**Background**

A chain of family restaurants wants a robot waitress for its dining rooms. It is to be a figure in a long red dress with a lit face, and it brings dishes on a tray from the kitchen pass to the table. Waiting staff are short at peak hours, and guests, children above all, come to see it. The chain buys for many branches, so the robots must be alike, quick to install and repairable by branch staff with hand tools.

**Goals**

- Carry 10 kg of dishes on a tray with a flat floor of at least 420 x 290 mm, 700 to 950 mm above the floor, where seated guests can help themselves.
- Serve at 0.3 m/s, with speed in hand for the way home.
- Find the table that staff key in. Routes must be movable overnight, without building work.
- Run for six hours on one charge, from 24 V at an average of 70 W.
- Speak, show messages, and notice people ahead.

**Constraints**

- At most 750 mm wide and 1,050 mm long, 1,100 to 1,450 mm tall, and 65 kg.
- Indoors on level hard floors, with lips up to 2 mm and spilt drinks.
- Stand a push of 75 N from any side at 900 mm height, and a hand that leans on or lifts the tray's front edge with 100 N.
- Emergency stop to ISO 13850. It must stop within 0.2 m from full speed, also when power fails, and staff must be able to wheel it away by hand.
- 120 robots a year. It is a middle-priced product.
- The maker has a general workshop for plastics, sheet, tube, machining, printing, painting and electronics, with suppliers for castings, mouldings, composites, extrusions, springs and catalogue parts.

# The design

## What the dining room asks

1. **Loads.** I allow 55 kg for the robot (540 N), or 638 N with 10 kg on the tray. The tray's middle lies 397 mm ahead of the drive axle, so tipping matters more than strength. A 100 N hand on the tray's edge, 592 mm ahead, brings the moment on the body's mast to about 110 N m.

2. **Fixed arms.** Guests take the dishes themselves. Powered shoulders would hold about 40 N m for the payload alone and add pinch points near children. The arms are therefore rigid and the robot has two driven axes, its wheels.

3. **Finding the table.** A laser scanner copes badly with moving chairs and costs more, and a painted line gets dirty. I use magnetic tape with a radio card on the floor at each table. The guide sensor hangs in an open bay and the card reader lies over another, since steel close by would disturb them. The sensor's bay leaves 32 mm on each side.

## Standing up with a tray held out

4. **Wheels.** Two driven wheels stand in the middle of the base, 400 mm apart, with a castor at each corner. One castor ahead and one behind would be simpler, but both would run on the tape where the sensor and reader must sit. The front castors are 63 mm because they take the tray's load; the rear ones are 50 mm.

5. **Suspension.** Rigid drive wheels among four castors lose grip on an uneven floor. Each wheel unit slides 8 mm up and down on two 11.8 mm posts, under two 40 N springs. With about 4 kg for each unit, the driven wheels press on the floor with 160 + 78 = 238 N. Springs of 60 N would let the rear castors lift when the robot stops with a full tray.

6. **Batteries as ballast.** Two 12 V, 22 Ah lead blocks stand 127 mm behind the middle, which puts the empty robot's centre of gravity an estimated 5 mm behind the axle. About the front castors' contact, 194 mm ahead, the moment that holds the rear castors down is 540 x 0.199 − 238 x 0.194 − 98 x 0.203 = 41 N m. A stop at rated torque takes an estimated 28. The brake resistors bite harder at first: 26 W in each means 3.0 N m at the wheel and 28 x 3.0 / 2.3 = 37, before motor and gear losses. Their value must be settled so that the rear castors stay down and the robot still stops within 0.2 m. The blocks' 13 kg supplies 128 x 0.321 = 41 N m of it. A 4 kg lithium pack would leave 13 N m and need ballast.

7. **Skids.** Ten acetal skids hang 4 mm above the floor. With a full tray they raise the forward tipping moment from 638 x 0.137 = 87 N m at the castors to 638 x 0.217 = 138 N m. The 75 N push asks for 68 N m, so forward this is a reserve. Sideways, the castors alone would give the empty robot only 540 x 0.126 = 68 N m, so there the skids are needed. Backward, with the rear castors turned forward, the castors alone would give it 540 x 0.162 = 87 N m, and a lift at the tray's front edge would tip it at 87 / 0.759 = 115 N, too close to the brief's 100. Two of the skids therefore stand behind the rear castors and raise the moment to 540 x 0.243 = 131 N m. The suspension springs let the far castors lift sooner: from behind, with a full tray, at 41 / 0.9 = 46 N, and from the side, empty, at (68 − 238 x 0.126) / 0.9 = 42 N. The robot then rocks by 2 to 5 degrees until the skids land.

## Drive and stopping

8. **Torque.** Rolling (13 N) and pulling away at 0.3 m/s² (20 N) need 33 N, or 1.0 N m at each 125 mm wheel. The gearmotors give 2.3 N m rated, 4.4 peak, at 83 rpm: 0.54 m/s. To climb a 2 mm lip from rest, the front castors' 300 N needs a push of about 0.374 x 300 = 112 N. Peak torque gives 2 x 4.4 / 0.0625 = 141 N.

9. **Outer bearing.** With the suspension at its upper stop a wheel may carry half the loaded robot, 320 N. The gearhead's bearings are good for about 200 N, so a 6804 ball bearing carries the hub's outer end. Its 32 mm ring passes through the wheel's 35 mm bore, so a wheel changes without pulling the bearing.

10. **Stop.** Holding brakes would cost more and aren't needed on level floors. A relay lays each motor across a 10 ohm resistor whenever the stop is pressed or power fails. A second channel cuts the motor supply. A switch at the back opens the resistor loops for wheeling by hand, and also opens the stop circuit, so the robot can't drive unbraked.

## Frame inside, dress outside

11. **Frame.** A 6 mm steel chassis carries a 40 x 40 x 2 mm mast. At the mast's weakest section, by the upper bolts, 110 N m gives 110 / 2.54 cm³ = 43 MPa. The arms are 25 x 25 x 2 mm tube. Each takes about 54 N m, which is 74 MPa at its bolt holes. A hand at the tray's corner may bring one arm to about 120 N m, or 164 MPa. Mild steel yields at 235 MPa. Loads pass through this frame, so the shells only cover it.

12. **Shells.** At 120 a year, injection tools for a 684 mm tall skirt wouldn't pay. Laminated fibreglass needs filling and sanding on every piece. I form 3 mm ABS in halves that draw straight off their tools, and bond in ribs and blocks for seams and screws.

13. **Waist.** Skirt and torso each hang on the frame and meet in a 2 mm gap with a band behind it. Trimming errors and warmth then don't push them against each other.

## Making

- **Laser-cut, some bent:** chassis, castor brackets, decks, carrier plates, battery pan. Flat parts with holes need no tools of their own.
- **Sawn and welded tube:** mast, shoulder bar, arms. Mitres make the elbows.
- **Turned or milled:** hubs, posts, pillars, bearing caps, skids, guide blocks, which are round or have fits to hold.
- **Vacuum-formed ABS:** skirt, torso, forearms, head, tray; the visor is acrylic.
- **Printed:** hands, neck, switch well, speaker box, lugs and jaws, whose shapes would need costly tools.
- **Milled from 10 and 20 mm ABS sheet:** ribs and bands behind the seams.
- **Bought:** gearmotors, wheels, castors, bearings, bushes, batteries, touch screen, sensors, switches, loudspeaker.

**Wiring.** Power and motor boards sit on the lower deck, control and ultrasonic boards on the upper. A 15 A fuse links the batteries, and an 8 A breaker follows. Motor leads have slack for the suspension. Cables climb the mast's two sides to screen, arm button and head. The stop button's wires have a loop, so the torso's back can be laid aside.

## Assembly and service

1. On trestles, fit castors, skids, floor sensors, mast and battery pan to the chassis.
2. Add the decks with their boards and the switch well.
3. Slide in the wheel units and tighten their post bolts last, so that the posts find their own places.
4. Fit the loudspeaker and bolt on the skirt's front.
5. Set in the front battery from behind, slide it forward, add the rear one and strap both.
6. Bolt on shoulder bar, torso front, arms, tray and torso back.
7. Lock the head with three screws and fit the face board through its rear hatch.
8. Close the skirt's back.

For service, six screws free the skirt's back and open the way to batteries, fuse and boards.

## Check against the brief

| Target | Verdict |
|---|---|
| 10 kg payload | Met by the frame: at most 164 MPa in the arms, hand included, against 235. The ABS tray under hot dishes is to be tested |
| Tray floor 420 x 290 mm | Met: about 474 x 324 mm |
| Tray height 700 to 950 mm | Met: rim at 820 mm |
| Width, length, height | Met: about 666, 925 and 1,278 mm |
| 65 kg | 55 kg estimated; to be weighed |
| 0.3 m/s | Met: up to 0.54 m/s |
| Six hours at 70 W | 528 Wh / 70 W = 7.5 h nominal. Worn to 80%, the blocks give 6.0 h at their 20-hour rate and less at this draw: missed, so they must be larger or replaced sooner; draw and usable capacity to be tested |
| 2 mm lip | Torque suffices; grip needs friction of 112 / 238 = 0.47, to be tested on wet floors; if the tyres slip, the front castors must grow |
| 75 N push | Weakest slantwise to the back, between the side and rear skids: 540 x 0.238 / 0.9 = 143 N, less as it leans; to be tested |
| 100 N on the tray's edge | Downward, tipping needs 138 / 0.318 = 434 N at the middle and 638 x 0.209 / 0.370 = 360 N at a corner, before leaning. Upward, with the tray empty, 540 x 0.243 / 0.840 = 156 N, less as it leans; to be tested |
| Stop in 0.2 m | About 0.15 m estimated; to be tested |
| ISO 13850 | Two channels and a separate reset; to be assessed. The yellow background that the button needs isn't in the model yet |
| Table finding, moved routes | Tape and cards can be relaid; accuracy to be tested |
| Speak, show messages, notice people | Loudspeaker, touch screen and four ultrasonic sensors fitted; to be tested. Noticing people at tray height: missed |
| Wheeling by hand | The resistor loops open at the back; effort against the gears to be tested |
| Spilt drinks | The screen has a gasket; leaks through seams and sound holes to the boards have to be worked out. To be tested |
| Middle price | Not costed |
| Alike, quick to install, repairable with hand tools | Jigs place the bonded fixings and screws hold the covers; interchange, set-up and repairs to be tried in a branch |

**Weak spots.** A lift at the tray's edge well beyond the brief's 100 N could still tip the robot backward onto someone. Pushes well below 75 N already rock the robot by a few degrees; if dishes slide then, the skids must hang lower. The tray reaches far ahead of the ultrasonic sensors, which sit at 371 mm height, and a table top in the aisle may pass above their beams. When the robot turns on the spot, the tray's corners sweep a radius of 636 mm, so routes need wide corners. The tray could hit a child in the face, and ultrasonic sensors like the skirt's see nothing nearer than 0.25 m. Before release, optical distance sensors that see right up to the rim must therefore watch at tray height, ahead and to both sides, and stop the robot before it touches anyone, also while it turns. The model doesn't have these sensors yet. Their number, places and fields of view have to be worked out, so that dishes and reaching hands don't blind them, and so has the range that a stop needs. It runs only forward and needs a loop of tape to get home.

design.py (build123d, millimetres) builds the pieces and their assembly, and ends with product, the parts list, where each made piece names the folder of its shop programs. Part 1 of 5:

FILE: design.py
import functools
import math
from types import SimpleNamespace

from build123d import *

# The robot faces -y, and +x is its left side.
# Such shells are usually laminated in fibreglass; here they are vacuum-formed from ABS sheet in halves, with bonded ribs and blocks
# A jig holds each bonded lug, block, tab and boss by its insert or jaw while the glue sets, so that covers interchange

WALL = 3
SEAM = 0.3  # gap between shells that aren't bonded
BOND = 0.1  # glue line
BUTT = 0.18  # gap of a bonded butt joint
WAIST_GAP, NECK_GAP, WELL_GAP = 2, 1, 1.5  # where a shell meets what is fixed elsewhere on the frame: room for trimming, bonding and warmth
EDGE_BREAK, THREAD_BREAK = 0.4, 0.3  # on the large plates that a hand reaches: the cut edges, and the lower mouths of the tapped holes
BOSS_FLOOR = 4  # under the head of a screw that holds a shell
CLEARANCE = {3: 3.4, 4: 4.5, 5: 5.5, 6: 6.6, 8: 9}
PITCH = {3: 0.5, 4: 0.7, 5: 0.8, 6: 1, 8: 1.25}
TAP_DRILL = {3: 2.5, 4: 3.3, 5: 4.2, 6: 5, 8: 6.8}
SIDES = (1, -1)

# Skirt and trunk: height, half width, depth in front, depth behind, fullness in front, fullness behind
SKIRT = [(28, 280, 280, 280, 2, 2), (42, 302, 302, 302, 2, 2), (60, 323, 323, 323, 2, 2), (84, 333, 333, 333, 2, 2), (105, 324, 323, 325, 2, 2),
         (130, 300, 296, 304, 2, 2), (160, 264, 256, 268, 2, 2), (190, 229, 215, 233, 2, 2.05), (220, 198, 181, 201, 2, 2.1), (250, 176, 155, 176, 2, 2.2),
         (285, 164, 139, 160, 2, 2.3), (320, 164, 132, 155, 2, 2.3), (371, 175, 133, 157, 2, 2.35), (430, 194, 134, 165, 2, 2.4), (490, 212, 133, 175, 2, 2.5),
         (535, 218, 128, 176, 2, 2.5), (580, 209, 118, 165, 2, 2.5), (620, 191, 104, 146, 2, 2.5), (660, 168, 86, 124, 2, 2.5), (700, 153, 78, 114, 2, 2.5),
         (730, 151, 77, 113, 2, 2.5)]
HEM_Z, WAIST_Z = 45, SKIRT[-1][0]  # the hem is trimmed under the bell's bulge, where the front castors swing clear of it
TRUNK = [SKIRT[-1], (760, 154, 81, 112, 2.1, 2.5), (790, 164, 91, 112, 2.3, 2.5), (830, 182, 106, 114, 2.5, 2.5), (870, 198, 118, 116, 2.6, 2.5),
         (905, 206, 121, 116, 2.6, 2.5), (935, 204, 114, 110, 2.6, 2.5), (958, 184, 99, 98, 2.5, 2.4), (975, 140, 82, 83, 2.3, 2.3), (985, 96, 70, 71, 2.1, 2.1),
         (992, 67, 66, 66, 2, 2)]
NECK_Z = TRUNK[-1][0]
# Sleeve, from the cuff to the neck: inner x and z, outer x and z, half depth
SLEEVE = [(204, 803, 296, 803, 46), (200, 828, 297, 845, 49), (193, 851, 298, 888, 54), (182, 869, 294, 921, 60), (167, 881, 276, 949, 66),
          (149, 887, 240, 966, 71), (128, 889, 190, 978, 74), (102, 889, 135, 984, 70), (74, 889, 84, 982, 54)]
ARMPIT_X, ARMPIT_Z, ARMPIT_R = 192, 874, 30  # the sheet bridges the cleft under the arm
CUFF_Z, CUFF_R = SLEEVE[0][1], SLEEVE[0][4]
# Forearm, from the cuff to the finger tips: inner reach and z, outer reach and z, half width
FOREARM = [(45, 803, -45, 803, 45), (44, 778, -45, 768, 44), (43, 754, -44, 730, 43), (43, 738, -40, 694, 43), (48, 728, -22, 667, 44), (59, 726, 18, 661, 43),
           (85, 730, 80, 675, 41), (130, 741, 142, 693, 37), (190, 756, 201, 712, 32), (255, 772, 266, 728, 28), (305, 785, 312, 739, 36), (352, 790, 354, 747, 45),
           (400, 790, 401, 749, 46), (442, 789, 443, 762, 43), (476, 787, 476, 772, 36), (490, 783, 490, 777, 22)]  # hand
ARM_X, ARM_YAW = 250, 22
CUFF_SPIGOT, CUFF_WEB, CUFF_WAY, WRIST_SPIGOT = 14, 4, 29, 12
PALM_END, FINGER_PITCH, FINGER_GAP = 412, 21, 2.5
THUMB = [(316, 10), (345, 38), (380, 60), (412, 68)]  # reach and offset
THUMB_Z, THUMB_R = 774, 11

# Chest screen
SCREEN_W, SCREEN_H, SCREEN_R, BEZEL_T = 266, 118, 9, 6
SCREEN_Y, SCREEN_Z = -143, 896
DISPLAY_W, DISPLAY_H, GLASS_W, GLASS_H = 200, 76, 226, 102
SCREEN_LAMPS = [(120, z) for z in (7, 18, 28)]
SCREEN_BODY, SCREEN_WINDOW = (240, 96, 32), (246, 102, 8)
SURROUND = [(SCREEN_Y, 274, 126, 13), (-122, 281, 130, 17), (-102, 300, 136, 28), (-66, 336, 140, 46)]  # y, width, height, corner radius
CLAMP_X, CLAMP_W, CLAMP_L, CLAMP_T, CLAMP_SCREWS = 90, 20, 110, 2, 60
GASKET_T, GASKET_FITTED = 3, 2
# Fixings of the torso's halves
BACK_PAD, BACK_PAD_Y, BACK_PAD_Z, STOP_Z = (160, 76, 24), 119, 890, 880  # width, height, corner radius
PAD_DRAFT, PAD_BLEND = 30, 6
TORSO_BLOCK_X, TORSO_BLOCK_D, BACK_POST_X = 165, 24, 60
WASHER_T = 1.6  # ISO 7089 M6
BAND_H, BAND_DEPTH = 20, 10  # laps the waist
LAP_W, LAP_DEPTH = 10, 8  # ribs behind the seams of shoulders and head
SHOULDER_RIB_FROM, SHOULDER_RIB_ANGLES, HEAD_RIB_ANGLES = (150, 850), (-9, 114), (-60, 240)

# Neck and head; the head is a spheroid that nods forward, and its pieces are drawn in its own frame
COLLAR_R, COLLAR_H, SPIGOT_R, NECK_SCREW_Z = 64, 16, 60, 1000
NECK = [(63, 1008.3), (65, 1014), (74, 1024), (92, 1040), (104, 1062)]  # radius and height
NECK_RIM = (66, 67, 70.5, 79, 91, 98.5, 100)  # radii in even steps from throat to nape: the flare ends against the head in a blunt lip, 1.2 thick or more
NECK_WALL = 4  # leaves the bond to the head 5 mm wide or more
HEAD_R, HEAD_H = 177, 130
HEAD_AT = Location((0, -10, 1146), (10, 0, 0))
CHIN_Z, THROAT_Z, THROAT_R = -53, -120, 69
VISOR_TOP = [(0, 90), (25, 95), (50, 98), (75, 99), (95, 96), (117, 88), (139, 74), (180, 36)]
VISOR_BOTTOM = [(0, -64), (20, -69), (42, -74), (65, -76), (90, -76), (116, -71), (138, -64), (180, -46)]
VISOR_Y = -46
MASK_T, MASK_Y, MASK_Z, FRAME_T = 2, -36, (-86, 108), 2
WINDOW_W, WINDOW_H, WINDOW_R, WINDOW_Z = 204, 106, 24, 11
DIFFUSER_Y, DIFFUSER_T, FACE_BOARD_Y = -115, 3, -93  # the blue lamps' light mixes between board and diffuser
EYE_X, EYE_Z, EYE_STEP, EYE_DROP, EYE_GAP = 50, 36, 8.5, 5.5, 10
SMILE_Z, SMILE_STEP, SMILE_RISE = -37, 6.5, 2.3
FACE_LAMPS = [(side * EYE_X + way * (EYE_GAP / 2 + k * EYE_STEP), EYE_Z - k * EYE_DROP) for side in SIDES for way in SIDES for k in range(4)] \
    + [(k * SMILE_STEP, SMILE_Z + max(abs(k) - 0.5, 0) * SMILE_RISE) for k in range(-4, 5)]
LAMP_D, LAMP_LEADS, LAMP_LEAD_HOLE, LAMP_SPACER = 5, 2.54, 0.9, 17
EAR_X, EAR_Z, EAR_DROOP, EAR_R, EAR_FACE_R, EAR_LAMP_Y = 185, -12, 7, 41, 33, -9
LENS_D, LENS_T, LENS_RIM = 60, 3, 6  # the rim lies on the ring and stays unlit
NECK_TUBE_D, NECK_TUBE_T, NECK_PLAY, NECK_LEDGE = 110, 4, 0.4, 4  # the neck slips over a tube on the shoulder bar and sits on its end
NECK_BORE_R, NECK_SEAT_Z = NECK_TUBE_D / 2 + NECK_PLAY, NECK_Z + COLLAR_H
NECK_SCREW_ANGLES = (-90, 45, 135)  # one at the throat
HATCH_Y, HATCH_TAB_W, HATCH_SCREW_ANGLE, TAB_W, TAB_T = 100, 30, 5, 50, 12

# Tray
TRAY_W, TRAY_D, TRAY_R, TRAY_RIM, TRAY_SLOPE, TRAY_DEPTH, TRAY_T = 540, 390, 48, 8, 22, 11, 4
TRAY_Y, TRAY_Z = -397, 820
BUFFER_X, BUFFER_Y, BUFFER_H = 175, 82, 10
TRAY_BOSS_D, TRAY_BOSSES = 30, [(0, side * BUFFER_Y) for side in SIDES]
CARRIER_W, CARRIER_D, CARRIER_T, CARRIER_WINDOW = 380, 194, 4, (150, 110)
CARRIER_Z = TRAY_Z - TRAY_DEPTH - TRAY_T - BUFFER_H - CARRIER_T

# Sensors and loudspeaker in the skirt
SONAR_X, SONAR_Z, SONAR_D, SONAR_FLANGE, SONAR_RISE = (-152, -61, 61, 152), 371, 19, 26, 8
SONAR_BODY, SONAR_LONG, SONAR_BARB = 16, 42, 0.8
SOUND_D, SOUND_HOLES = 4, [(0, 657), (-34, 664), (34, 664), *((x, 682) for x in (-30, -15, 0, 15, 30)), *((x, 696) for x in (-15, 0, 15))]
SPEAKER_Y, SPEAKER_Z, SPEAKER_EARS = -66, 676, 44

# Chassis
CHASSIS_R, CHASSIS_T, CHASSIS_Z = 268, 6, 22
FLOOR_Z = CHASSIS_Z + CHASSIS_T
WHEEL_NOTCH_X, WHEEL_NOTCH_W = 178, 124
# Castors, one at each corner: catalogue sizes, the place of the left one, the way its bracket points, and the room it swings in
FRONT_CASTOR = SimpleNamespace(d=63, tread=25, height=85, plate=(70, 58, 2.5), holes=(55, 42), hole=6.4, trail=25, hub=30, axle=8, sheet=2.5, race=44, race_h=8,
                               screw=6, at=(108, -219), turn=70, room=61, bracket_t=6, bend=8)
REAR_CASTOR = SimpleNamespace(d=50, tread=20, height=70, plate=(60, 60, 2), holes=(48, 48), hole=6.2, trail=23, hub=25, axle=6, sheet=2, race=40, race_h=8,
                              screw=6, at=(146, 190), turn=-90, room=53, bracket_t=5, bend=5)
BRACKET_W, BRACKET_NOSE, BRACKET_SCREW_PITCH = 66, 3, 40
BRACKET_SCREW, BRACKET_TOE = 15, 13  # from the bend's end to the foot's screws, and on to its edge
# Anti-tip skids hang just above the floor, two ahead of the front castors, three on each side and two behind the rear castors, and land when a push has leant the body 2 to 5 degrees
SKID_D, SKID_TIP_D, SKID_RAMP, SKID_GAP = 32, 20, 5, 4  # the ramp rides over the lips that the wheels can climb
SKID_ARM_T, SKID_REACH, SKID_THREAD = 6, (-72, 38), (22, 28)  # the left skid's place from its castor's axis, along and across the bracket; depth of thread and of the drilled hole
SKID_ARM_Z = FRONT_CASTOR.height + FRONT_CASTOR.bracket_t
SIDE_SKID_R, SIDE_SKID_ANGLES, SKID_POCKET_D, SKID_FLOOR = 264, (-45, -22, 22, 70), 15.5, 9.5  # the last stands behind the rear castor
SKID_WASHER = (15, 5.3, 1)  # ISO 7093 M5
FRONT_SKID_L, SIDE_SKID_L = SKID_ARM_Z - SKID_GAP, CHASSIS_Z - SKID_GAP
LUG_ANGLE, LUG_R, LUG_W, LUG_BOSS, LUG_H, LUG_TOP_R = 34, 250, 36, 12, (22, 52), 305  # heights at the bolt and at the wall
JAW_LIP, JAW_GRIP, JAW_PLAY, JAW_BACK = 4, 12, 0.5, 10
RIB_Y, RIB_DEPTH, RIB_Z, RIB_SCREW_Y, RIB_SCREWS_Z = (-7, 13), 14, (HEM_Z + 2, 712), 7, (84, 303, 570)
BAY_FRONT, BAY_REAR = (160, -96), (116, 205)  # width and edge of the open bays that keep steel 30 mm from the guide sensor and the card reader
GUIDE_SIZE, GUIDE_Y, GUIDE_Z, GUIDE_SCREW_X, GUIDE_SCREW_Z = (96, 17, 32), -128, 22, 30, 46
GUIDE_BRACKET_T, GUIDE_BRACKET_H, GUIDE_FOOT_L, GUIDE_FOOT_SCREW = 2, 34, 60, 48
READER_Y, READER_W, READER_H, READER_SCREW, READER_EAR = 265, 54, 18, 35, 3
SHELF_T, SHELF_Y, SHELF_SCREW_X, SHELF_EDGE = 5, 226, 76, 14

# Wheel units
TRACK, WHEEL_D, WHEEL_W, WHEEL_WEB, WHEEL_BORE, WHEEL_PCD = 400, 125, 32, 8, 35, 47  # the wheel comes off over the hub's bearing
AXLE_Z, TRAVEL = WHEEL_D / 2, 8
GEAR_W, GEAR_L, GEAR_OFFSET, GEAR_PCD, GEAR_BOSS = 80, 43, 15, 94, 35  # 80 mm gearhead: four M5 on a 94 mm circle
SHAFT_D, SHAFT_L, KEY_AT, KEYWAY_DEPTH, KEYWAY_TO = 10, 32, 17, 2.5, 6.8  # the gearhead's own shaft, with its 4 x 4 key
MOTOR_FLANGE, MOTOR_D, MOTOR_L, ENCODER_D, ENCODER_L = 12, 64, 72, 50, 18
PLATE_T, MOTOR_PLATE_X, MOTOR_PLATE_Z = 5, 176, (37, 120)
BLOCK_L, BLOCK_W, BLOCK_H, BLOCK_Z, BLOCK_SCREWS = 50, 30, 50, 45, 20
# Two dowels square each block to the motor plate, in which the gearhead's boss is piloted, and a third carries that place over to the bearing plate
DOWEL_D, DOWEL_L, DOWEL_Z, DOWEL_DRILL, DOWEL_SUNK, DOWEL_DRILLED = 4, 12, 19, 3.8, 7.5, 10
DOWEL_PRESS, DOWEL_SLIP, DOWEL_EASY = 3.98, 4.03, 4.1  # reamed in the block, the motor plate and the bearing plate
BLOCK_DOWELS = {-1: (DOWEL_Z, -DOWEL_Z), 1: (0,)}  # heights on the inner and the outer face
GEAR_PLAY, CAP_PLAY = 0.02, 0.5  # the bearing plate lies within 0.15 of the shaft's axis, and the cap floats 0.25 until it is tightened
POST_X, POST_Y = MOTOR_PLATE_X + PLATE_T + BLOCK_L / 2, 88
BEARING_PLATE_X = MOTOR_PLATE_X + PLATE_T + BLOCK_L
BUSH_FLANGE = 3
POST_D, POST_PLAY, POST_FOOT_D, POST_FLATS = 12, 0.2, 22, 19  # the play lets two posts lean a little as the chassis flexes
POST_FOOT_H = BLOCK_Z - BUSH_FLANGE - TRAVEL - FLOOR_Z
# 40 N each. With 10 kg on the tray, 41 N m holds the rear castors down, and a stop at the drives' rated torque takes 28
SPRING_D, SPRING_WIRE, SPRING_COILS, SPRING_FITTED, SPRING_FREE = 24, 2.5, 10, 60, 70
SPRING_Z = BLOCK_Z + BLOCK_H + BUSH_FLANGE
RETAINER_D, RETAINER_T, RETAINER_SLEEVE_D, RETAINER_SOCKET, RETAINER_BORE = 28, 6, 18, 30, 12
RETAINER_SLEEVE = SPRING_FITTED - TRAVEL
POST_L = SPRING_Z + TRAVEL + RETAINER_SOCKET - FLOOR_Z
BEARING_BORE, BEARING_RING, BEARING_D, BEARING_W, BEARING_X = 20, 23.8, 32, 7, 228  # 6804
HUB_X, HUB_COLLAR_D, HUB_COLLAR, HUB_FLANGE_D, HUB_FLANGE, HUB_KEYED, HUB_RELIEF_D, HUB_PLAY = 182, 26, 8, 58, 6, 28, 15, 0.05
HUB_SPIGOT, HUB_NECK_D = 10, 23
HUB_JOURNAL, BEARING_SEAT = BEARING_BORE + 0.01, BEARING_D + 0.02  # m5 and G7: the gearhead locates the shaft, and the outer ring floats
BEARING_FLOAT = 1
HUB_SHOULDER = BEARING_X - HUB_X
HUB_L = HUB_SHOULDER + BEARING_W
CAP_D, CAP_T, CAP_SPIGOT_D, CAP_RELIEF_D, CAP_RELIEF, CAP_PCD = 60, 6, 40, 28, 2, 50
CAP_SPIGOT = BEARING_PLATE_X + PLATE_T - BEARING_X

# Batteries and decks
BATTERY, TERMINAL_X, TERMINAL_Y, TERMINAL_Z = (181, 77, 167), 78, -27, 156  # 12 V 22 Ah block with M5 terminals
PACK_Y, PACK_GAP = 127, 1  # both blocks stand behind the mast, against the load on the tray
PAN_T, PAN_H, PAN_ROOM, PAN_RELIEF, PAN_STUD_X = 1.5, 11, (186, 159), 5, 60  # the room takes blocks that are 2 mm over size
STRAP_T, STRAP_W, STRAP_L, STRAP_SCREW_X = 5, 40, 226, 103  # 192 mm between the pillars
PAD_T, PAD_L, PAD_SQUEEZE = 12, 160, 4
BATTERY_PILLAR_L = PAN_T + BATTERY[2] + PAD_T - PAD_SQUEEZE
HOLDER, HOLDER_PLACE, HOLDER_TAB, HOLDER_TAB_T, HOLDER_LEADS = (30, 18, 20), (-141, 12), 23, 3, (6, 12)  # fuse holder; its leads' offset and height
# XT60 connectors: the socket's flange, screw pitch and shroud, the plug's nose, and the contacts' pitch and solder cups
XT_PLACE, XT_FLANGE, XT_SCREWS, XT_BODY, XT_NOSE, XT_PITCH, XT_CUP = (106, 80), (34, 16, 3), 25, (16, 8.6, 11), (14, 6.6, 8), 7.2, (4.4, 4)
# Brake resistors, 50 W in aluminium housings: body, pitch of the two screws, thickness of the lugs, length over the terminals
RESISTOR_PLACE, RESISTOR, RESISTOR_SCREWS, RESISTOR_LUG, RESISTOR_L = (76, -68), (14, 49, 15), (21.4, 39.7), 2.6, 72
TERMINAL_CAP = (14, 6)
BATTERY_Z = FLOOR_Z + PAN_T
STRAP_Z = FLOOR_Z + BATTERY_PILLAR_L
PILLAR_D, LOWER_PILLAR, UPPER_PILLAR = 14, (130, 56, 190), (100, 55, 75)  # x, y, length
DECK_T, LOWER_DECK, UPPER_DECK = 3, (320, 216, 80), (280, 226, 90)  # width, depth, corner radius
LOWER_DECK_Z = FLOOR_Z + LOWER_PILLAR[2]
UPPER_DECK_Z = LOWER_DECK_Z + DECK_T + UPPER_PILLAR[2]
INNER_WAY, OUTER_WAY, REAR_WAY = (58, 7), (108, 7), (62, 76)  # cable holes, one to each side
LOWER_WAYS = [(side * x, y) for x, y in (INNER_WAY, OUTER_WAY) for side in SIDES]
UPPER_WAYS = [(side * x, y) for x, y in (INNER_WAY, OUTER_WAY, REAR_WAY) for side in SIDES]
WELL_W, WELL_H, WELL_R, WELL_Y, WELL_Z, WELL_T, WELL_FOOT, WELL_PITCH, WELL_SCREW = 148, 44, 12, 126, 345, 2, 6, 35, (62, 100)
SWITCH_X, BREAKER_X, RELEASE_X, CHARGER_X = (k * WELL_PITCH for k in (1.5, 0.5, -0.5, -1.5))

# Boards: outline, middle on the deck, and the sockets that the cables reach
BOARD_T, BOARD_R, BOARD_HOLE, BOARD_EDGE, STANDOFF = 1.6, 3, 3.2, 5, 10
LOWER_BOARD_Z, UPPER_BOARD_Z = LOWER_DECK_Z + DECK_T + STANDOFF, UPPER_DECK_Z + DECK_T + STANDOFF
PLUG_PITCH, SWITCH_PLUG_PITCH = 5, 7.5  # of the 12 A plug-in terminals
POWER_BOARD = dict(size=(160, 70), at=(0, 72, LOWER_BOARD_Z), props=[(0, 30), (0, -30)],
                   sockets=dict(battery=(56, -24), switch=(56, 24), charger=(28, 24), motors=(-36.5, -26), stop=(-58, 26), logic=(-58, -27)))
DRIVER_BOARD = dict(size=(110, 80), at=(0, -66, LOWER_BOARD_Z), sockets=dict(power=(-36.5, 32), left=(30, -33), right=(-30, -33), control=(24, 34)))
CONTROL_BOARD = dict(size=(150, 80), at=(0, -58, UPPER_BOARD_Z), props=[(0, 23), (0, -35)],
                     sockets=dict(right=(-54, 33), logic=(-34, 33), button=(-17, 33), speaker=(-6, 33), face=(5, 33), screen=(20, 33), driver=(38, 33), left=(55, 33),
                                  guide=(-52, -33), sonar=(26, -33), reader=(52, -33)))
SONAR_BOARD = dict(size=(84, 44), at=(0, 58, UPPER_BOARD_Z), sockets=dict(control=(0, 15), ports=[(x, -15) for x in (-24, -8, 8, 24)]))
FACE_BOARD = dict(size=(230, 114), corner=30, holes=[(side * 110, z) for side in SIDES for z in (-24, 24)], sockets=dict(power=(0, 0), ears=[(side * 92, -12) for side in SIDES]))

# Mast, shoulder bar and arm tubes
MAST_W, MAST_T, MAST_Y, MAST_TOP = 40, 2, 7, 895
FOOT_W, FOOT_D, FOOT_T, FOOT_SCREW_X, FOOT_SCREW_Y, FOOT_DRAIN = 100, 90, 8, 38, 32, 12
MAST_Z = FLOOR_Z + FOOT_T
MAST_FRONT, MAST_BACK = MAST_Y - MAST_W / 2, MAST_Y + MAST_W / 2
BAR_T, BAR_Z, BAR_TOP = 3, MAST_TOP + MAST_W / 2, MAST_TOP + MAST_W
YOKE_T, YOKE_W, YOKE_L, YOKE_BOLTS_Z = 8, 60, 100, (850, 880)
TUBE_W, TUBE_T, TUBE_TOP, FOREARM_RISE, WRIST_U, HAND_U = 25, 2, 918, 13.5, 325, 400
RIVET_NUT_HOLE, RIVET_NUT_HT, ALUMINIUM_SPACER_L = 7, 1, 10  # hole and head of an M5 rivet nut; the spacer that stands on it
HAND_Z = CARRIER_Z - ALUMINIUM_SPACER_L - RIVET_NUT_HT - TUBE_W / 2
ELBOW_Z = HAND_Z - WRIST_U * math.tan(math.radians(FOREARM_RISE))
FOREARM_TUBE_L = WRIST_U / math.cos(math.radians(FOREARM_RISE))
ELBOW_MITRE, WRIST_MITRE = (90 + FOREARM_RISE) / 2, FOREARM_RISE / 2
ANGLE_W, ANGLE_T, ANGLE_L, ANGLE_BOLTS = 40, 6, 100, 40
ANGLE_Z, ANGLE_CORNER = BAR_TOP - ANGLE_L / 2, TUBE_W / 2 + ANGLE_T
ANGLE_SIDE = ANGLE_CORNER + 3  # the tube lies on one leg only, clear of the rolled angle's R6 root, which isn't drawn
BAR_X = ARM_X - ANGLE_SIDE / math.cos(math.radians(ARM_YAW)) + MAST_Y * math.tan(math.radians(ARM_YAW))
PALM_SCREWS_U = (348, 384)
BUTTON_X, BUTTON_Z, BUTTON_HOLE, BUTTON_PAD = 50, 764, 16.25, (34, 32, 15)
TIES_Z, TIE_W, TIE_T, LOOM = (460, 560, 770), 4.8, 1.3, 5.5

UP, DOWN = (Align.CENTER, Align.CENTER, Align.MIN), (Align.CENTER, Align.CENTER, Align.MAX)
ARM_AT = [Location((side * ARM_X, 0, 0), (0, 0, -side * ARM_YAW)) for side in SIDES]
PALM_SCREWS = [(arm * Location((0, -u, 0))).position for arm in ARM_AT for u in PALM_SCREWS_U]
FOREARM_AXIS = Location((0, 0, ELBOW_Z), (90 - FOREARM_RISE, 0, 0))  # z runs from the elbow to the wrist, y is its upper side
HATCH_TABS = [Location((0, 0, 0), (0, flip, math.degrees(math.asin(HATCH_Y / HEAD_R)))) for flip in (0, 180)]
EAR_AT = Location((EAR_X, 0, EAR_Z), (0, 90 + EAR_DROOP, 0))
HALF_TURNS = [Location(), Location((0, 0, 0), (0, 0, 180))]
AROUND = [2 * math.pi * (k % 48) / 48 for k in range(49)]


def facing(origin, way):
    """The place at origin whose z points that way."""
    return Plane(origin, z_dir=way).location


def corners(x, y):
    return [(a * x, b * y) for a in SIDES for b in SIDES]


def board_holes(board):
    return board.get("holes") or corners(*(size / 2 - BOARD_EDGE for size in board["size"])) + board.get("props", [])


def deck_holes(*boards):
    return [(board["at"][0] + x, board["at"][1] + y) for board in boards for x, y in board_holes(board)]


# Catalogue units
SINTERED_BUSH_FLANGED_BORE = 12  # shaft diameter
SINTERED_BUSH_FLANGED_OD = 18  # outside diameter
SINTERED_BUSH_FLANGED_L = 12  # length in all, flange included
SINTERED_BUSH_FLANGED_FLANGE = 24  # flange diameter
SINTERED_BUSH_FLANGED_T = 3  # flange thickness
SINTERED_BUSH_FLANGED_CH = 0.4  # chamfers

PARALLEL_KEY_B = 4  # width
PARALLEL_KEY_H = 4  # height
PARALLEL_KEY_L = 20  # length over the round ends
PARALLEL_KEY_CHAMFER = 0.2  # chamfer of the long edges

RUBBER_FOOT_STUD_D = 15  # diameter at the product
RUBBER_FOOT_STUD_D2 = 12.6  # diameter at the floor
RUBBER_FOOT_STUD_H = 10  # height of the foot, without the stud
RUBBER_FOOT_STUD_STUD = 4  # stud thread: M
RUBBER_FOOT_STUD_L = 10  # stud length
RUBBER_FOOT_STUD_PLATE = 1.5  # plate thickness

RUBBER_GROMMET_HOLE = 25  # hole in the panel
RUBBER_GROMMET_T = 3  # panel thickness
RUBBER_GROMMET_BORE = 19  # bore, for the cable
RUBBER_GROMMET_OD = 29  # flange diameter
RUBBER_GROMMET_F = 2  # flange thickness, each side
RUBBER_GROMMET_H = 7  # height over all
RUBBER_GROMMET_SKIN = 0  # skin that closes the bore at the outer face, 0 if open

HEXAGON_STANDOFF_MALE_M = 3  # both threads, major diameter
HEXAGON_STANDOFF_MALE_PITCH = 0.5  # thread pitch
HEXAGON_STANDOFF_MALE_L = 10  # length of the hexagon, the height that it gives
HEXAGON_STANDOFF_MALE_STUD = 6  # stud length
HEXAGON_STANDOFF_MALE_AF = 5.5  # width across flats
HEXAGON_STANDOFF_MALE_DEPTH = 6  # female thread depth

SPEAKER_FRAME_W = 66  # frame's width, both ways
SPEAKER_FRAME_DEEP = 33  # depth behind the flange
SPEAKER_FRAME_CUT = 61  # cut-out
SPEAKER_FRAME_PITCH = 53  # between the screw holes, both ways
SPEAKER_FRAME_HOLE = 3.6  # screw hole
SPEAKER_FRAME_TRAY = 19  # basket depth
SPEAKER_FRAME_MAG = 45  # magnet diameter
SPEAKER_FRAME_MAG_T = 8  # magnet thickness
SPEAKER_FRAME_MAG_ID = 22  # magnet's hole
SPEAKER_FRAME_PLATE = 3  # thickness of each steel plate at the magnet

EMERGENCY_STOP_D = 22  # threaded body in the hole
EMERGENCY_STOP_COLLAR = 29.5  # collar diameter
EMERGENCY_STOP_COLLAR_H = 11  # collar height
EMERGENCY_STOP_HEAD = 40  # mushroom head diameter
EMERGENCY_STOP_HEAD_H = 19  # head height
EMERGENCY_STOP_RISE = 39  # head's top above the panel, without a key
EMERGENCY_STOP_TRAVEL = 5  # travel to the latch
EMERGENCY_STOP_KEY_D = 0  # lock barrel in the head, 0 for twist release
EMERGENCY_STOP_PANEL = 2  # panel thickness that it is drawn for
EMERGENCY_STOP_MAX_PANEL = 5  # thickest panel
EMERGENCY_STOP_NUT = 29  # fixing ring diameter
EMERGENCY_STOP_NUT_H = 6  # fixing ring height
EMERGENCY_STOP_DEEP = 47  # depth behind the panel's front, without solder tabs
EMERGENCY_STOP_BLOCK_W = 10  # width of one contact block
EMERGENCY_STOP_BLOCK_L = 38  # length of the contact blocks
EMERGENCY_STOP_BLOCKS = 2  # contact blocks side by side
EMERGENCY_STOP_SCREW = 5.5  # head of a terminal screw, turned from behind (0: solder tabs)
EMERGENCY_STOP_TERM_W = 0  # solder tab's width (0: screw terminals)
EMERGENCY_STOP_TERM_T = 0  # solder tab's thickness
EMERGENCY_STOP_TERM_L = 0  # solder tab's length

PANEL_PUSH_BUTTON_BARREL = 16  # barrel thread, major diameter
PANEL_PUSH_BUTTON_HEAD = 18  # head diameter
PANEL_PUSH_BUTTON_HEAD_H = 2  # head height
PANEL_PUSH_BUTTON_BUTTON = 12  # button diameter
PANEL_PUSH_BUTTON_RAISE = 0.3  # how far the button stands above the head
PANEL_PUSH_BUTTON_TRAVEL = 2.5  # button travel
PANEL_PUSH_BUTTON_THREAD_L = 15  # threaded length behind the panel's front
PANEL_PUSH_BUTTON_DEPTH = 26  # depth behind the panel's front, without the tabs
PANEL_PUSH_BUTTON_TABS = [[-4.0, 0], [0, 0], [4.0, 0]]  # tabs' places, x and y
PANEL_PUSH_BUTTON_TAB_L = 7  # tab length
PANEL_PUSH_BUTTON_NUT = 18  # nut across flats
PANEL_PUSH_BUTTON_PANEL = 2  # panel thickness for which the nut is drawn
PANEL_PUSH_BUTTON_RING = []  # diameter of the light ring, on lit sizes

ROUND_ROCKER_SWITCH_HOLE = 23  # hole in the panel
ROUND_ROCKER_SWITCH_BEZEL = 26  # bezel's diameter
ROUND_ROCKER_SWITCH_LIP = 2.2  # bezel's height above the panel
ROUND_ROCKER_SWITCH_PANEL_MIN = 0.8  # thinnest panel
ROUND_ROCKER_SWITCH_PANEL_MAX = 2.5  # thickest panel
ROUND_ROCKER_SWITCH_DEPTH = 17  # body behind the panel's front, without terminals
ROUND_ROCKER_SWITCH_BALL = 19.2  # rocker's diameter
ROUND_ROCKER_SWITCH_TIP = 10  # rocker's tilt to either side
ROUND_ROCKER_SWITCH_TABS = [(0, -3.5), (0, 3.5)]  # terminals' places
ROUND_ROCKER_SWITCH_TAB = 6.3  # terminals' width
ROUND_ROCKER_SWITCH_TAB_T = 0.8  # terminals' thickness
ROUND_ROCKER_SWITCH_TAB_L = 8  # terminals' length

TOGGLE_D = 12  # bush thread, major diameter
TOGGLE_BUSH = 12  # bush length above the case
TOGGLE_KEYWAY = (1.8, 2)  # twice its depth, and its width
TOGGLE_CASE = (29, 30, 20)  # along the lever's swing, across it, and behind the panel
TOGGLE_PIVOT = 7.8  # the lever's ball above the case
TOGGLE_LEVER = 17.5  # lever length above the bush
TOGGLE_TIP = 6  # lever diameter at the tip
TOGGLE_TILT = 13  # to either side
TOGGLE_TABS = ((-9.5, 0), (-10, 0, 10))  # terminals along the swing, and the three poles across it
TOGGLE_TAB = (0.8, 6.3, 8)  # terminal thickness, width and length
TOGGLE_NUT = (14, 2.5)  # across flats, height

CIRCULAR_GX_RING = 3  # pins on the circle
CIRCULAR_GX_MID = 0  # pins in the middle, 0 or 1
CIRCULAR_GX_PC = 7.6  # pins' circle
CIRCULAR_GX_PIND = 2  # pin diameter
CIRCULAR_GX_THREAD = 16  # thread, pitch 1 mm
CIRCULAR_GX_FRONT = 11.5  # from the panel's back to the front end
CIRCULAR_GX_FLANGE = 19  # flange diameter
CIRCULAR_GX_FT = 2.5  # flange thickness
CIRCULAR_GX_REAR = 16  # diameter behind the flange
CIRCULAR_GX_BACK = 7.5  # from the panel's back to the insert's end
CIRCULAR_GX_CUP = 4.5  # length of the solder cups
CIRCULAR_GX_L = 23.5  # length overall
CIRCULAR_GX_INSIDE = 13.2  # bore for the plug
CIRCULAR_GX_NUT = 18  # nut across flats
CIRCULAR_GX_NUTT = 2  # nut thickness

RIVET_NUT_D = 5  # thread
RIVET_NUT_BODY = 6.9  # body diameter
RIVET_NUT_HEAD = 10  # head diameter
RIVET_NUT_L = 13  # whole length before setting
RIVET_NUT_TL = 5.5  # threaded length, at the far end
RIVET_NUT_NECK = 5.6  # bore of the thin-walled neck

ALUMINIUM_SPACER_D = 10  # outer diameter
ALUMINIUM_SPACER_BORE = 5.3  # plain bore, or the thread's major diameter
ALUMINIUM_SPACER_EDGE = 0.2  # edge break outside
ALUMINIUM_SPACER_LEAD = 0.15  # chamfer of the bore

# Sculpted bodies

def blend(rows, count):
    """Rows at even steps, on smooth curves through the given ones."""
    steps = [math.dist(a, b) for a, b in zip(rows, rows[1:])]
    rates = [[(v - u) / h for u, v in zip(a, b)] for a, b, h in zip(rows, rows[1:], steps)]
    slopes = [rates[0], *([(p * k + q * h) / (h + k) for p, q in zip(a, b)] for a, b, h, k in zip(rates, rates[1:], steps, steps[1:])), rates[-1]]
    out = []
    for i in range(count):
        s, k = i * sum(steps) / (count - 1), 0
        while k < len(steps) - 1 and s > steps[k]:
            s, k = s - steps[k], k + 1
        t, h = s / steps[k], steps[k]
        out.append([(1 + 2 * t) * (1 - t) ** 2 * a + t * (1 - t) ** 2 * h * p + t * t * (3 - 2 * t) * b + t * t * (t - 1) * h * q
                    for a, b, p, q in zip(rows[k], rows[k + 1], slopes[k], slopes[k + 1])])
    return out


def inside(rings, wall):
    """The flat rings of points that lie a wall's thickness within the given ones."""
    inner = []
    for ring, before, after in zip(rings, [rings[0], *rings], [*rings[1:], rings[-1]]):
        middle, points = (ring[12] + ring[36]) / 2, []
        up = (ring[12] - ring[36]).cross(ring[0] - ring[24])
        for k in range(48):
            along = ring[k + 1] - ring[(k - 1) % 48] if k % 24 != 12 else ring[0] - ring[24]
            normal, across = along.cross(after[k] - before[k]).normalized(), along.cross(up).normalized()
            points.append(ring[k] + across * math.copysign(1, across.dot(middle - ring[k])) * wall / abs(normal.dot(across)))
        inner.append([*points, points[0]])
    return inner


def surface(rings):
    return Face.make_surface_from_array_of_points(rings, tol=0.1, min_deg=3, max_deg=3)


def skin(rings, wall=0):
    """A smooth solid through flat rings of points; with a wall, the room inside it."""
    face = surface(inside(rings, wall))
    return Solid(Shell([face, *(Face(Wire(edge)) for edge in face.edges() if edge.is_closed)]))


def half_shell(rings, side, wall, depth=0):
    """The front or back half of the skin as a wall that begins at that depth."""
    faces = [surface([ring[12:37] if side < 0 else ring[36:48] + ring[:13] for ring in inside(rings, d)]) for d in (depth, depth + wall)]
    rims = []
    for a in faces[0].edges():
        b = min(faces[1].edges(), key=lambda edge: (edge @ 0.5 - a @ 0.5).length)
        rims.append(Face(Wire([a, b, *(Edge.make_line(a @ end, b @ end) for end in (0, 1))])))
    return Solid(Shell(faces + rims))


def upright_rings(rows, count):
    rings = []
    for z, half, front, back, full_front, full_back in blend(rows, count):
        ring = []
        for t in AROUND:
            depth, n = (back, full_back) if math.cos(t) > 0 else (front, full_front)
            r = (abs(math.cos(t)) ** n + abs(math.sin(t)) ** n) ** (-1 / n)
            ring.append(Vector(half * r * math.sin(t), depth * r * math.cos(t), z))
        rings.append(ring)
    return rings


def limb_rings(rows, count, side):
    rings = []
    for u0, z0, u1, z1, half in blend(rows, count):
        a, b = side.from_local_coords((u0, z0)), side.from_local_coords((u1, z1))
        rings.append([(a + b) / 2 + (a - b) / 2 * math.cos(t) + side.z_dir * half * math.sin(t) for t in AROUND])
    return rings


@functools.cache
def skirt_body(wall=0):
    return skin(upright_rings(SKIRT, 80), wall)


@functools.cache
def on_skirt(x, z, side=-1):
    """The place on the skirt's front or back at x and z, with z pointing out of it."""
    hits = skirt_body().faces().sort_by(SortBy.AREA)[-1].find_intersection_points(Axis((x, 0, z), (0, side, 0)))
    point, normal = max(hits, key=lambda hit: side * hit[0].Y)
    return facing(point, normal * math.copysign(1, side * normal.Y))


@functools.cache
def on_seam(side, z):
    """The place of a seam screw on the skirt's back, with z pointing out of it."""
    hits = skirt_body().faces().sort_by(SortBy.AREA)[-1].find_intersection_points(Axis((0, RIB_SCREW_Y, z), (side, 0, 0)))
    point, normal = max(hits, key=lambda hit: side * hit[0].X)
    return facing(point, normal * math.copysign(1, side * normal.X))


def reach(room, start, way):
    """How far a room extends from a point within it."""
    return max((point - Vector(start)).dot(Vector(way)) for point, _ in room.find_intersection_points(Axis(start, way)))


def evenly(start, end, count):
    return [start + k * (end - start) / count for k in range(count + 1)]


def heading(angle):
    return Vector(math.cos(math.radians(angle)), math.sin(math.radians(angle)))


def rib(line, depth, thickness):
    """Cut from thick sheet; its back follows the line's points in arcs, anticlockwise, a glue line away."""
    inward = [Vector(0, 0, 1).cross(after - before).normalized() for before, after in zip([line[0], *line], [*line[1:], line[-1]])]
    back, front = ([point + way * offset for point, way in zip(line, inward)] for offset in (2 * BOND, depth))
    with BuildPart() as strip:
        with BuildSketch():
            with BuildLine():
                for points in (back, front):
                    for k in range(0, len(line) - 1, 2):
                        ThreePointArc(*points[k:k + 3])
                for end in (0, -1):
                    Line(back[end], front[end])
            make_face()
        extrude(amount=thickness)
    return strip.part


@functools.cache
def trunk_body(wall=0):
    return skin(upright_rings(TRUNK, 40), wall)


def pad(outline, wall):
    """A raised flat whose top lies at z = 0; with a wall, the room under it."""
    inset = wall * math.tan(math.radians(45 - PAD_DRAFT / 2))
    width, height, radius = outline
    with BuildPart() as raised:
        with BuildSketch(Plane.XY.offset(-wall)):
            RectangleRounded(width - 2 * inset, height - 2 * inset, radius - inset)
        extrude(amount=-20, taper=-PAD_DRAFT)
        fillet(raised.edges().group_by(Axis.Z)[-1], PAD_BLEND - wall)
    return raised.part


def slab(axis, start, end):
    """Everything between two planes across an axis."""
    with BuildPart() as room:
        with BuildSketch(Plane(origin=axis.direction * start, z_dir=axis.direction)):
            Rectangle(3000, 3000)
        extrude(amount=end - start)
    return room.part


BACK_PAD_AT = Location((0, BACK_PAD_Y, BACK_PAD_Z), (-90, 0, 0))
BUTTON_AT = facing((-BUTTON_X, 0, BUTTON_Z), (-1, 0, 0))


@functools.cache
def torso_body(side, wall=0):
    """The front or back half of trunk and sleeves; with a wall, the room inside it."""
    sleeve = skin(limb_rings(SLEEVE, 30, Plane.XZ), wall)
    with BuildPart() as torso:
        if side < 0:
            for y, width, height, radius in SURROUND:
                with BuildSketch(Plane.XZ.offset(-max(y, SCREEN_Y + wall))):
                    with Locations((0, SCREEN_Z)):
                        RectangleRounded(width - 2 * wall, height - 2 * wall, radius - wall)
            loft()
            fillet(torso.edges().group_by(Axis.Y)[0], WALL + 1 - wall)
        else:
            add(BACK_PAD_AT * pad(BACK_PAD, wall))
        add(trunk_body(wall))
        add([sleeve, sleeve.rotate(Axis.Z, 180)])
        with Locations(*((way * ARMPIT_X, 0, ARMPIT_Z) for way in SIDES)):
            Sphere(ARMPIT_R - wall, rotation=(0, -90, 0))
        add(slab(Axis.Y, side * SEAM / 2, side * HEAD_R), mode=Mode.INTERSECT)
    return torso.part


@functools.cache
def forearm_body(wall=0):
    rings = limb_rings(FOREARM, 60, Plane((0, 0, 0), (0, -1, 0), (-1, 0, 0)))
    return skin([ring for ring in rings if not wall or -ring[0].Y < PALM_END + 6], wall)


@functools.cache
def forearm_half(side, wall=0, button=False):
    """One side of the forearm from cuff to wrist; with a wall, the room inside it."""
    with BuildPart() as half:
        add(forearm_body(wall))
        if button:
            add(BUTTON_AT * pad(BUTTON_PAD, wall))
        add(slab(Axis.X, side * BUTT / 2, side * ARM_X), mode=Mode.INTERSECT)
        add(slab(Axis.Y, 2 * BOND - WRIST_U, ARM_X), mode=Mode.INTERSECT)
    return half.part


@functools.cache
def head_body(depth=0):
    with BuildPart() as head:
        with BuildSketch(Plane.YZ):
            Ellipse(HEAD_R - depth, HEAD_H - depth)
            split(bisect_by=Plane.YZ)
        revolve(axis=Axis.Z)
    return head.part


def visor_curves(grow):
    """The visor's upper and lower edge on the robot's left, seen from the front."""
    return Spline(*((x, z + grow) for x, z in VISOR_TOP)), Spline(*((x, z - grow) for x, z in VISOR_BOTTOM))


def visor_prism(grow):
    top, bottom = visor_curves(grow)
    with BuildPart() as prism:
        with BuildSketch(Plane.XZ.offset(-VISOR_Y - grow)):
            with BuildLine():
                add([top, bottom])
                Line(top @ 1, bottom @ 1)
                mirror(about=Plane.YZ)
            make_face()
        extrude(amount=HEAD_R)
    return prism.part


def head_half(side, depth=0, wall=0):
    """The front or back half of the head's wall from that depth; without a wall, all that lies within."""
    with BuildPart() as half:
        with BuildSketch(Plane.XZ):
            Ellipse(HEAD_R - depth, HEAD_H - depth)
            if wall:
                Ellipse(HEAD_R - depth - wall, HEAD_H - depth - wall, mode=Mode.SUBTRACT)
            split(bisect_by=Plane.YZ, keep=Keep.TOP if side > 0 else Keep.BOTTOM)
        revolve(axis=Axis.Z, revolution_arc=180)
    return half.part


def on_head(side):
    """Where an ear's lamp goes through the head's wall, with z pointing out."""
    x = side * HEAD_R * math.sqrt(1 - (EAR_LAMP_Y / HEAD_R) ** 2 - (EAR_Z / HEAD_H) ** 2)
    return facing((x, EAR_LAMP_Y, EAR_Z), (x / HEAD_R ** 2, EAR_LAMP_Y / HEAD_R ** 2, EAR_Z / HEAD_H ** 2))


def neck_body(wall=0):
    with BuildPart() as neck:
        with BuildSketch(Plane.YZ):
            with BuildLine():
                flare = Spline(*((r - 1.6 * wall, z) for r, z in NECK))
                foot = NECK_BORE_R if wall else SPIGOT_R
                Polyline(flare @ 1, (0, NECK[-1][1]), (0, NECK_Z), (foot, NECK_Z), (foot, NECK[0][1]), flare @ 0)
            make_face()
        revolve(axis=Axis.Z)
    return neck.part


# Shells

def skirt_half(side):
    with BuildPart() as half:
        add(half_shell(upright_rings(SKIRT, 80), side, WALL))
        add(slab(Axis.Y, side * SEAM / 2, 2 * side * CHASSIS_R) & slab(Axis.Z, HEM_Z, WAIST_Z - WAIST_GAP / 2), mode=Mode.INTERSECT)
    return half.part


def make_skirt_front():
    with BuildPart() as front:
        add(skirt_half(-1))
        with Locations(*(on_skirt(x, SONAR_Z) for x in SONAR_X)):
            Cylinder(SONAR_D / 2, 4 * WALL, mode=Mode.SUBTRACT)
        with Locations(*(on_skirt(x, z) for x, z in SOUND_HOLES)):
            Cylinder(SOUND_D / 2, 4 * WALL, mode=Mode.SUBTRACT)
    return front.part


def seam_screws(side):
    return [on_seam(side, z) for z in RIB_SCREWS_Z]


def make_skirt_back():  # six screws from outside free it, and open the way to batteries, fuses and boards
    with BuildPart() as back:
        add(skirt_half(1))
        with BuildSketch(Plane.XZ):
            with Locations((0, WELL_Z)):
                RectangleRounded(WELL_W, WELL_H, WELL_R)
        extrude(amount=-CHASSIS_R, mode=Mode.SUBTRACT)
        with Locations(*seam_screws(1), *seam_screws(-1)):
            Cylinder(CLEARANCE[4] / 2, 4 * WALL, mode=Mode.SUBTRACT)
    return back.part


@functools.cache
def lug_body():
    """Stands on the chassis, and reaches up to the bell's wall."""
    inner, (low, high) = LUG_R - LUG_BOSS, (FLOOR_Z + height for height in LUG_H)
    with BuildPart() as lug:
        with BuildSketch(Plane.XZ):
            Polygon((inner, FLOOR_Z), (2 * LUG_R, FLOOR_Z), (2 * LUG_R, high), (LUG_TOP_R, high), (LUG_R + LUG_BOSS, low), (inner, low), align=None)
        extrude(amount=LUG_W / 2, both=True)
        add(skirt_body(WALL + 2 * BOND).rotate(Axis.Z, LUG_ANGLE), mode=Mode.INTERSECT)
    return lug.part


def make_skirt_lug():
    with BuildPart() as lug:
        add(lug_body())
        with Locations((LUG_R, 0, FLOOR_Z)):
            Cylinder(3.5, 14, align=UP, mode=Mode.SUBTRACT)  # M6 insert
    return lug.part


def make_skirt_jaw():  # slides over the chassis's rim
    tip, throat, lip = CHASSIS_R - JAW_GRIP, CHASSIS_R + 2 * JAW_PLAY, CHASSIS_Z - JAW_PLAY
    with BuildPart() as jaw:
        add(lug_body())
        with BuildSketch(Plane.XZ):
            Polygon((tip, lip - JAW_LIP), (throat + JAW_BACK, lip - JAW_LIP), (throat + JAW_BACK, HEM_Z), (throat, HEM_Z), (throat, lip), (tip + JAW_LIP, lip), (tip, lip - JAW_LIP / 2), align=None)
        extrude(amount=LUG_W / 2, both=True)
    return jaw.part


def rib_seat(screw):
    return screw * Location((0, 0, -WALL - 2 * SEAM))


SEAM_RIB_AT = Location((0, RIB_Y[1], 0), (90, 0, 0))


@functools.cache
def make_left_seam_rib():  # backs the skirt's side seam from hem to waist, and takes the back's screws
    line = [Vector(min(reach(skirt_body(WALL), (0, y, z), (1, 0, 0)) for y in RIB_Y), z) for z in evenly(*RIB_Z, 80)]
    with BuildPart() as strip:
        add(rib(line, RIB_DEPTH, RIB_Y[1] - RIB_Y[0]))
        with Locations(*(SEAM_RIB_AT.inverse() * screw for screw in seam_screws(1))):
            Cylinder(2.5, 4 * RIB_DEPTH, mode=Mode.SUBTRACT)  # M4 insert
    return strip.part


def make_right_seam_rib():
    with BuildPart() as strip:
        add(make_left_seam_rib())
        mirror(about=Plane.YZ, mode=Mode.REPLACE)
    return strip.part


def torso_half(side):
    with BuildPart() as half:
        add(torso_body(side))
        add(torso_body(side, WALL), mode=Mode.SUBTRACT)
        add(slab(Axis.Z, WAIST_Z + WAIST_GAP / 2, NECK_Z - NECK_GAP), mode=Mode.INTERSECT)
    return half.part


def make_torso_front():
    with BuildPart() as front:
        add(torso_half(-1))
        with BuildSketch(Plane.XZ.offset(-SCREEN_Y)):
            with Locations((0, SCREEN_Z)):
                RectangleRounded(*SCREEN_WINDOW)
        extrude(amount=-2 * WALL, mode=Mode.SUBTRACT)
    return front.part


BACK_HOLES = [((0, BACK_PAD_Y, STOP_Z), 22.5), *(((side * BACK_POST_X, BACK_PAD_Y, BAR_Z), CLEARANCE[6]) for side in SIDES)]


def make_torso_back():  # comes off for service
    with BuildPart() as back:
        add(torso_half(1))
        for place, d in BACK_HOLES:
            with Locations(facing(place, (0, 1, 0))):
                Cylinder(d / 2, 4 * WALL, mode=Mode.SUBTRACT)
    return back.part


def make_left_torso_block():  # reaches from the chest back to the shoulder bar
    with BuildPart() as block:
        with Locations(facing((TORSO_BLOCK_X, MAST_FRONT, BAR_Z), (0, 1, 0))):
            Cylinder(TORSO_BLOCK_D / 2, 120, align=DOWN)
            Cylinder(3, 14, align=DOWN, mode=Mode.SUBTRACT)  # M5 insert
        add(trunk_body(WALL + 2 * BOND), mode=Mode.INTERSECT)
    return block.part


def make_right_torso_block():
    with BuildPart() as block:
        add(make_left_torso_block())
        mirror(about=Plane.YZ, mode=Mode.REPLACE)
    return block.part

def waist_band(start):
    """Laps the waist from inside, so that skirt and torso stay flush while each keeps its own height."""
    rooms = [(body(WALL), WAIST_Z + side * rise) for body, side in ((trunk_body, 1), (skirt_body, -1)) for rise in (WAIST_GAP, BAND_H / 2)]
    line = [way * min(reach(room, (0, 0, z), way) for room, z in rooms) for way in map(heading, evenly(start + 0.5, start + 179.5, 48))]
    return rib(line, BAND_DEPTH, BAND_H)


def make_front_waist_band():  # bonded in the skirt
    return waist_band(180)


def make_back_waist_band():  # bonded in the torso
    return waist_band(0)


def make_shoulder_rib():  # bonded in the torso's front, it laps the seam from cuff to neck
    x, z = SHOULDER_RIB_FROM
    line = [Vector(x, z) + way * reach(torso_body(-1, WALL), (x, -LAP_W / 2, z), (way.X, 0, way.Y)) for way in map(heading, evenly(*SHOULDER_RIB_ANGLES, 32))]
    return rib(line, LAP_DEPTH, LAP_W)


def forearm_shell(side, button=False):
    with BuildPart() as shell:
        add(forearm_half(side, 0, button))
        add(forearm_half(side, WALL, button), mode=Mode.SUBTRACT)
        split(bisect_by=Plane.XY.offset(CUFF_Z - SEAM), keep=Keep.BOTTOM)
        if button:
            with Locations(BUTTON_AT):
                Cylinder(BUTTON_HOLE / 2, 4 * WALL, mode=Mode.SUBTRACT)
    return shell.part


def make_forearm_left_half():
    return forearm_shell(1)


def make_forearm_right_half():
    return forearm_shell(-1)


def make_forearm_button_half():
    return forearm_shell(-1, True)


def make_cuff_ring():  # centres forearm and sleeve on the arm's tube
    radius = CUFF_R - WALL - 0.5
    with BuildPart() as ring:
        add(forearm_body(WALL + 2 * BOND))
        add(slab(Axis.Z, CUFF_Z - CUFF_SPIGOT, CUFF_Z - SEAM), mode=Mode.INTERSECT)
        with BuildPart() as spigot:
            with BuildSketch(Plane.XY.offset(CUFF_Z - SEAM)):
                Circle(radius)
            extrude(amount=CUFF_SPIGOT)
            chamfer(spigot.edges().filter_by(GeomType.CIRCLE), 1.5)
        with Locations((0, 0, CUFF_Z - CUFF_SPIGOT + CUFF_WEB)):
            Cylinder(radius - 4, 2 * CUFF_SPIGOT, align=UP, mode=Mode.SUBTRACT)
        with BuildSketch(Plane.XY.offset(CUFF_Z - 2 * CUFF_SPIGOT)):
            RectangleRounded(TUBE_W + 2 * SEAM, TUBE_W + 2 * SEAM, 2 * TUBE_T)
            with Locations((0, -CUFF_WAY)):
                Circle(6)
        extrude(amount=2 * CUFF_SPIGOT, mode=Mode.SUBTRACT)
    return ring.part


@functools.cache
def make_left_hand():
    with BuildPart() as thumb:
        with BuildLine() as path:
            Spline(*((offset, -u, THUMB_Z) for u, offset in THUMB))
        with BuildSketch(Plane(path.line @ 0, z_dir=path.line % 0)):
            Circle(THUMB_R)
        sweep()
        with Locations(path.line @ 1):
            Sphere(THUMB_R + BOND)
        add(forearm_body(WALL / 2), mode=Mode.SUBTRACT)
    with BuildPart() as spigot:
        add(forearm_body(WALL + 2 * BOND))
        add(slab(Axis.Y, -WRIST_U, WRIST_SPIGOT - WRIST_U), mode=Mode.INTERSECT)
    with BuildPart() as hand:
        add(forearm_body())
        add(thumb.solids().sort_by(SortBy.VOLUME)[-1])
        add(slab(Axis.Y, -2 * WRIST_U, -WRIST_U), mode=Mode.INTERSECT)
        add(spigot.part)
        with BuildSketch(Plane.XY.offset(HAND_Z)):  # pad under the tray carrier
            with Locations((0, -sum(PALM_SCREWS_U) / 2)):
                RectangleRounded(TUBE_W, 56, 8)
        extrude(amount=CARRIER_Z - HAND_Z)
        with BuildSketch(Plane.XZ.offset(HAND_U + 1)):  # socket for the hand's tube
            with Locations((0, HAND_Z + TUBE_W / 2)):
                RectangleRounded(TUBE_W + 2 * SEAM, TUBE_W + 4, 2, align=(Align.CENTER, Align.MAX))
                Rectangle(RIVET_NUT_HEAD + 2, 2 * (RIVET_NUT_HT + SEAM))
        extrude(amount=-HAND_U / 2, mode=Mode.SUBTRACT)
        with Locations(*((0, -u, CARRIER_Z) for u in PALM_SCREWS_U)):
            Cylinder(ALUMINIUM_SPACER_D / 2 + SEAM, 2 * TUBE_W, mode=Mode.SUBTRACT)
        with BuildSketch(Plane.XY.offset(ELBOW_Z)):  # fingers
            with Locations((0, -PALM_END - 60)), GridLocations(FINGER_PITCH, 0, 3, 1):
                SlotOverall(100, FINGER_GAP, rotation=90)
        extrude(amount=CUFF_Z - ELBOW_Z, mode=Mode.SUBTRACT)
    return hand.part


def make_right_hand():
    with BuildPart() as hand:
        add(make_left_hand())
        mirror(about=Plane.YZ, mode=Mode.REPLACE)
    return hand.part


NECK_SCREWS = [facing(way * (COLLAR_R - 0.5) + Vector(0, 0, NECK_SCREW_Z), way) for way in map(heading, NECK_SCREW_ANGLES)]


def make_collar():
    with BuildPart() as collar:
        with BuildSketch(Plane.XY.offset(NECK_Z)):
            Circle(COLLAR_R)
            Circle(SPIGOT_R + SEAM, mode=Mode.SUBTRACT)
        extrude(amount=COLLAR_H)
        chamfer(collar.edges().group_by(Axis.Z)[-1], 0.8)
        with Locations(*NECK_SCREWS):
            Cylinder(CLEARANCE[5] / 2, 12, mode=Mode.SUBTRACT)
            Cylinder(5.25, 2, align=UP, mode=Mode.SUBTRACT)
    return collar.part


def make_neck():
    with BuildPart() as neck:
        add(neck_body())
        add([neck_body(NECK_WALL), HEAD_AT * head_body(-2 * BOND)], mode=Mode.SUBTRACT)
        with BuildSketch(Plane.XY.offset(NECK_Z)):
            with BuildLine():
                radii = NECK_RIM + NECK_RIM[-2:0:-1]
                Spline(*(heading(360 * k / len(radii) - 90) * r for k, r in enumerate(radii)), periodic=True)
            make_face()
        extrude(amount=NECK[-1][1] - NECK_Z, mode=Mode.INTERSECT)
        chamfer(neck.edges().group_by(Axis.Z)[0], 0.8)
        with BuildSketch(Plane.XY.offset(NECK_SEAT_Z)):  # ledge on the tube's end
            Circle(SPIGOT_R)
            Circle(NECK_TUBE_D / 2 - NECK_TUBE_T, mode=Mode.SUBTRACT)
        extrude(amount=NECK_LEDGE)
        with Locations(*NECK_SCREWS):
            Cylinder(CLEARANCE[5] / 2, 24, mode=Mode.SUBTRACT)
    return neck.part


def make_brow():
    with BuildPart() as brow:
        add(head_half(-1, wall=WALL))
        split(bisect_by=Plane.XY.offset(CHIN_Z))
        add(visor_prism(SEAM), mode=Mode.SUBTRACT)
        with Locations(*(on_head(side) for side in SIDES)):
            Cylinder(LAMP_D / 2 + BOND, 4 * WALL, mode=Mode.SUBTRACT)
    return brow.part


def make_chin():  # the trimmed edges of the head's shells are scraped blunt by hand
    with BuildPart() as chin:
        add(head_half(-1, wall=WALL))
        add(slab(Axis.Z, THROAT_Z, CHIN_Z - BUTT), mode=Mode.INTERSECT)
        Cylinder(THROAT_R, HEAD_H, align=DOWN, mode=Mode.SUBTRACT)  # a square edge inside the neck
        add(visor_prism(SEAM), mode=Mode.SUBTRACT)
    return chin.part


def make_head_back():
    with BuildPart() as back:
        add(head_half(1, wall=WALL))
        split(bisect_by=Plane.XY.offset(THROAT_Z))
        split(bisect_by=Plane.XZ.offset(-HATCH_Y))
    return back.part


def make_head_rib():  # locates the head's back in brow and chin, and laps their bond
    shrink = math.sqrt(1 - (LAP_W / 2 / (HEAD_R - WALL)) ** 2)
    return rib([Vector((HEAD_R - WALL) * way.X, (HEAD_H - WALL) * way.Y) * shrink for way in map(heading, evenly(*HEAD_RIB_ANGLES, 40))], LAP_DEPTH, LAP_W)


HATCH_SCREW = Location((0, 0, 0), (0, 0, HATCH_SCREW_ANGLE)) * facing((HEAD_R, 0, 0), (1, 0, 0))
HATCH_SCREWS = [tab * HATCH_SCREW for tab in HATCH_TABS]


def make_head_hatch():  # the face board goes in and out here
    with BuildPart() as hatch:
        add(head_half(1, wall=WALL))
        split(bisect_by=Plane.XZ.offset(-HATCH_Y - SEAM), keep=Keep.BOTTOM)
        with Locations(*HATCH_SCREWS):
            Cylinder(CLEARANCE[5] / 2, 4 * WALL, mode=Mode.SUBTRACT)
    return hatch.part


def make_hatch_tab():  # bonded in the head's back
    with BuildPart() as tab:
        with Locations((HEAD_R - WALL, 0, 0)):
            Box(2 * TAB_T, TAB_W, HATCH_TAB_W)
        add(head_body(WALL + 2 * BOND), mode=Mode.INTERSECT)
        with Locations(HATCH_SCREW):
            Cylinder(3, 4 * TAB_T, mode=Mode.SUBTRACT)  # M5 insert
    return tab.part


def make_visor():
    with BuildPart() as visor:
        add(head_half(-1, wall=WALL))
        add(visor_prism(0), mode=Mode.INTERSECT)
    return visor.part


MASK_DEPTH = WALL + 2 * BOND


def make_face_mask():  # carries the visor, and is bonded behind brow and chin
    with BuildPart() as mask:
        add(head_half(-1, MASK_DEPTH, MASK_T))
        add(slab(Axis.Y, -2 * HEAD_R, MASK_Y) & slab(Axis.Z, *MASK_Z), mode=Mode.INTERSECT)
        with BuildSketch(Plane.XZ):
            with Locations((0, WINDOW_Z)):
                RectangleRounded(WINDOW_W, WINDOW_H, WINDOW_R)
        extrude(amount=HEAD_R, mode=Mode.SUBTRACT)
    return mask.part
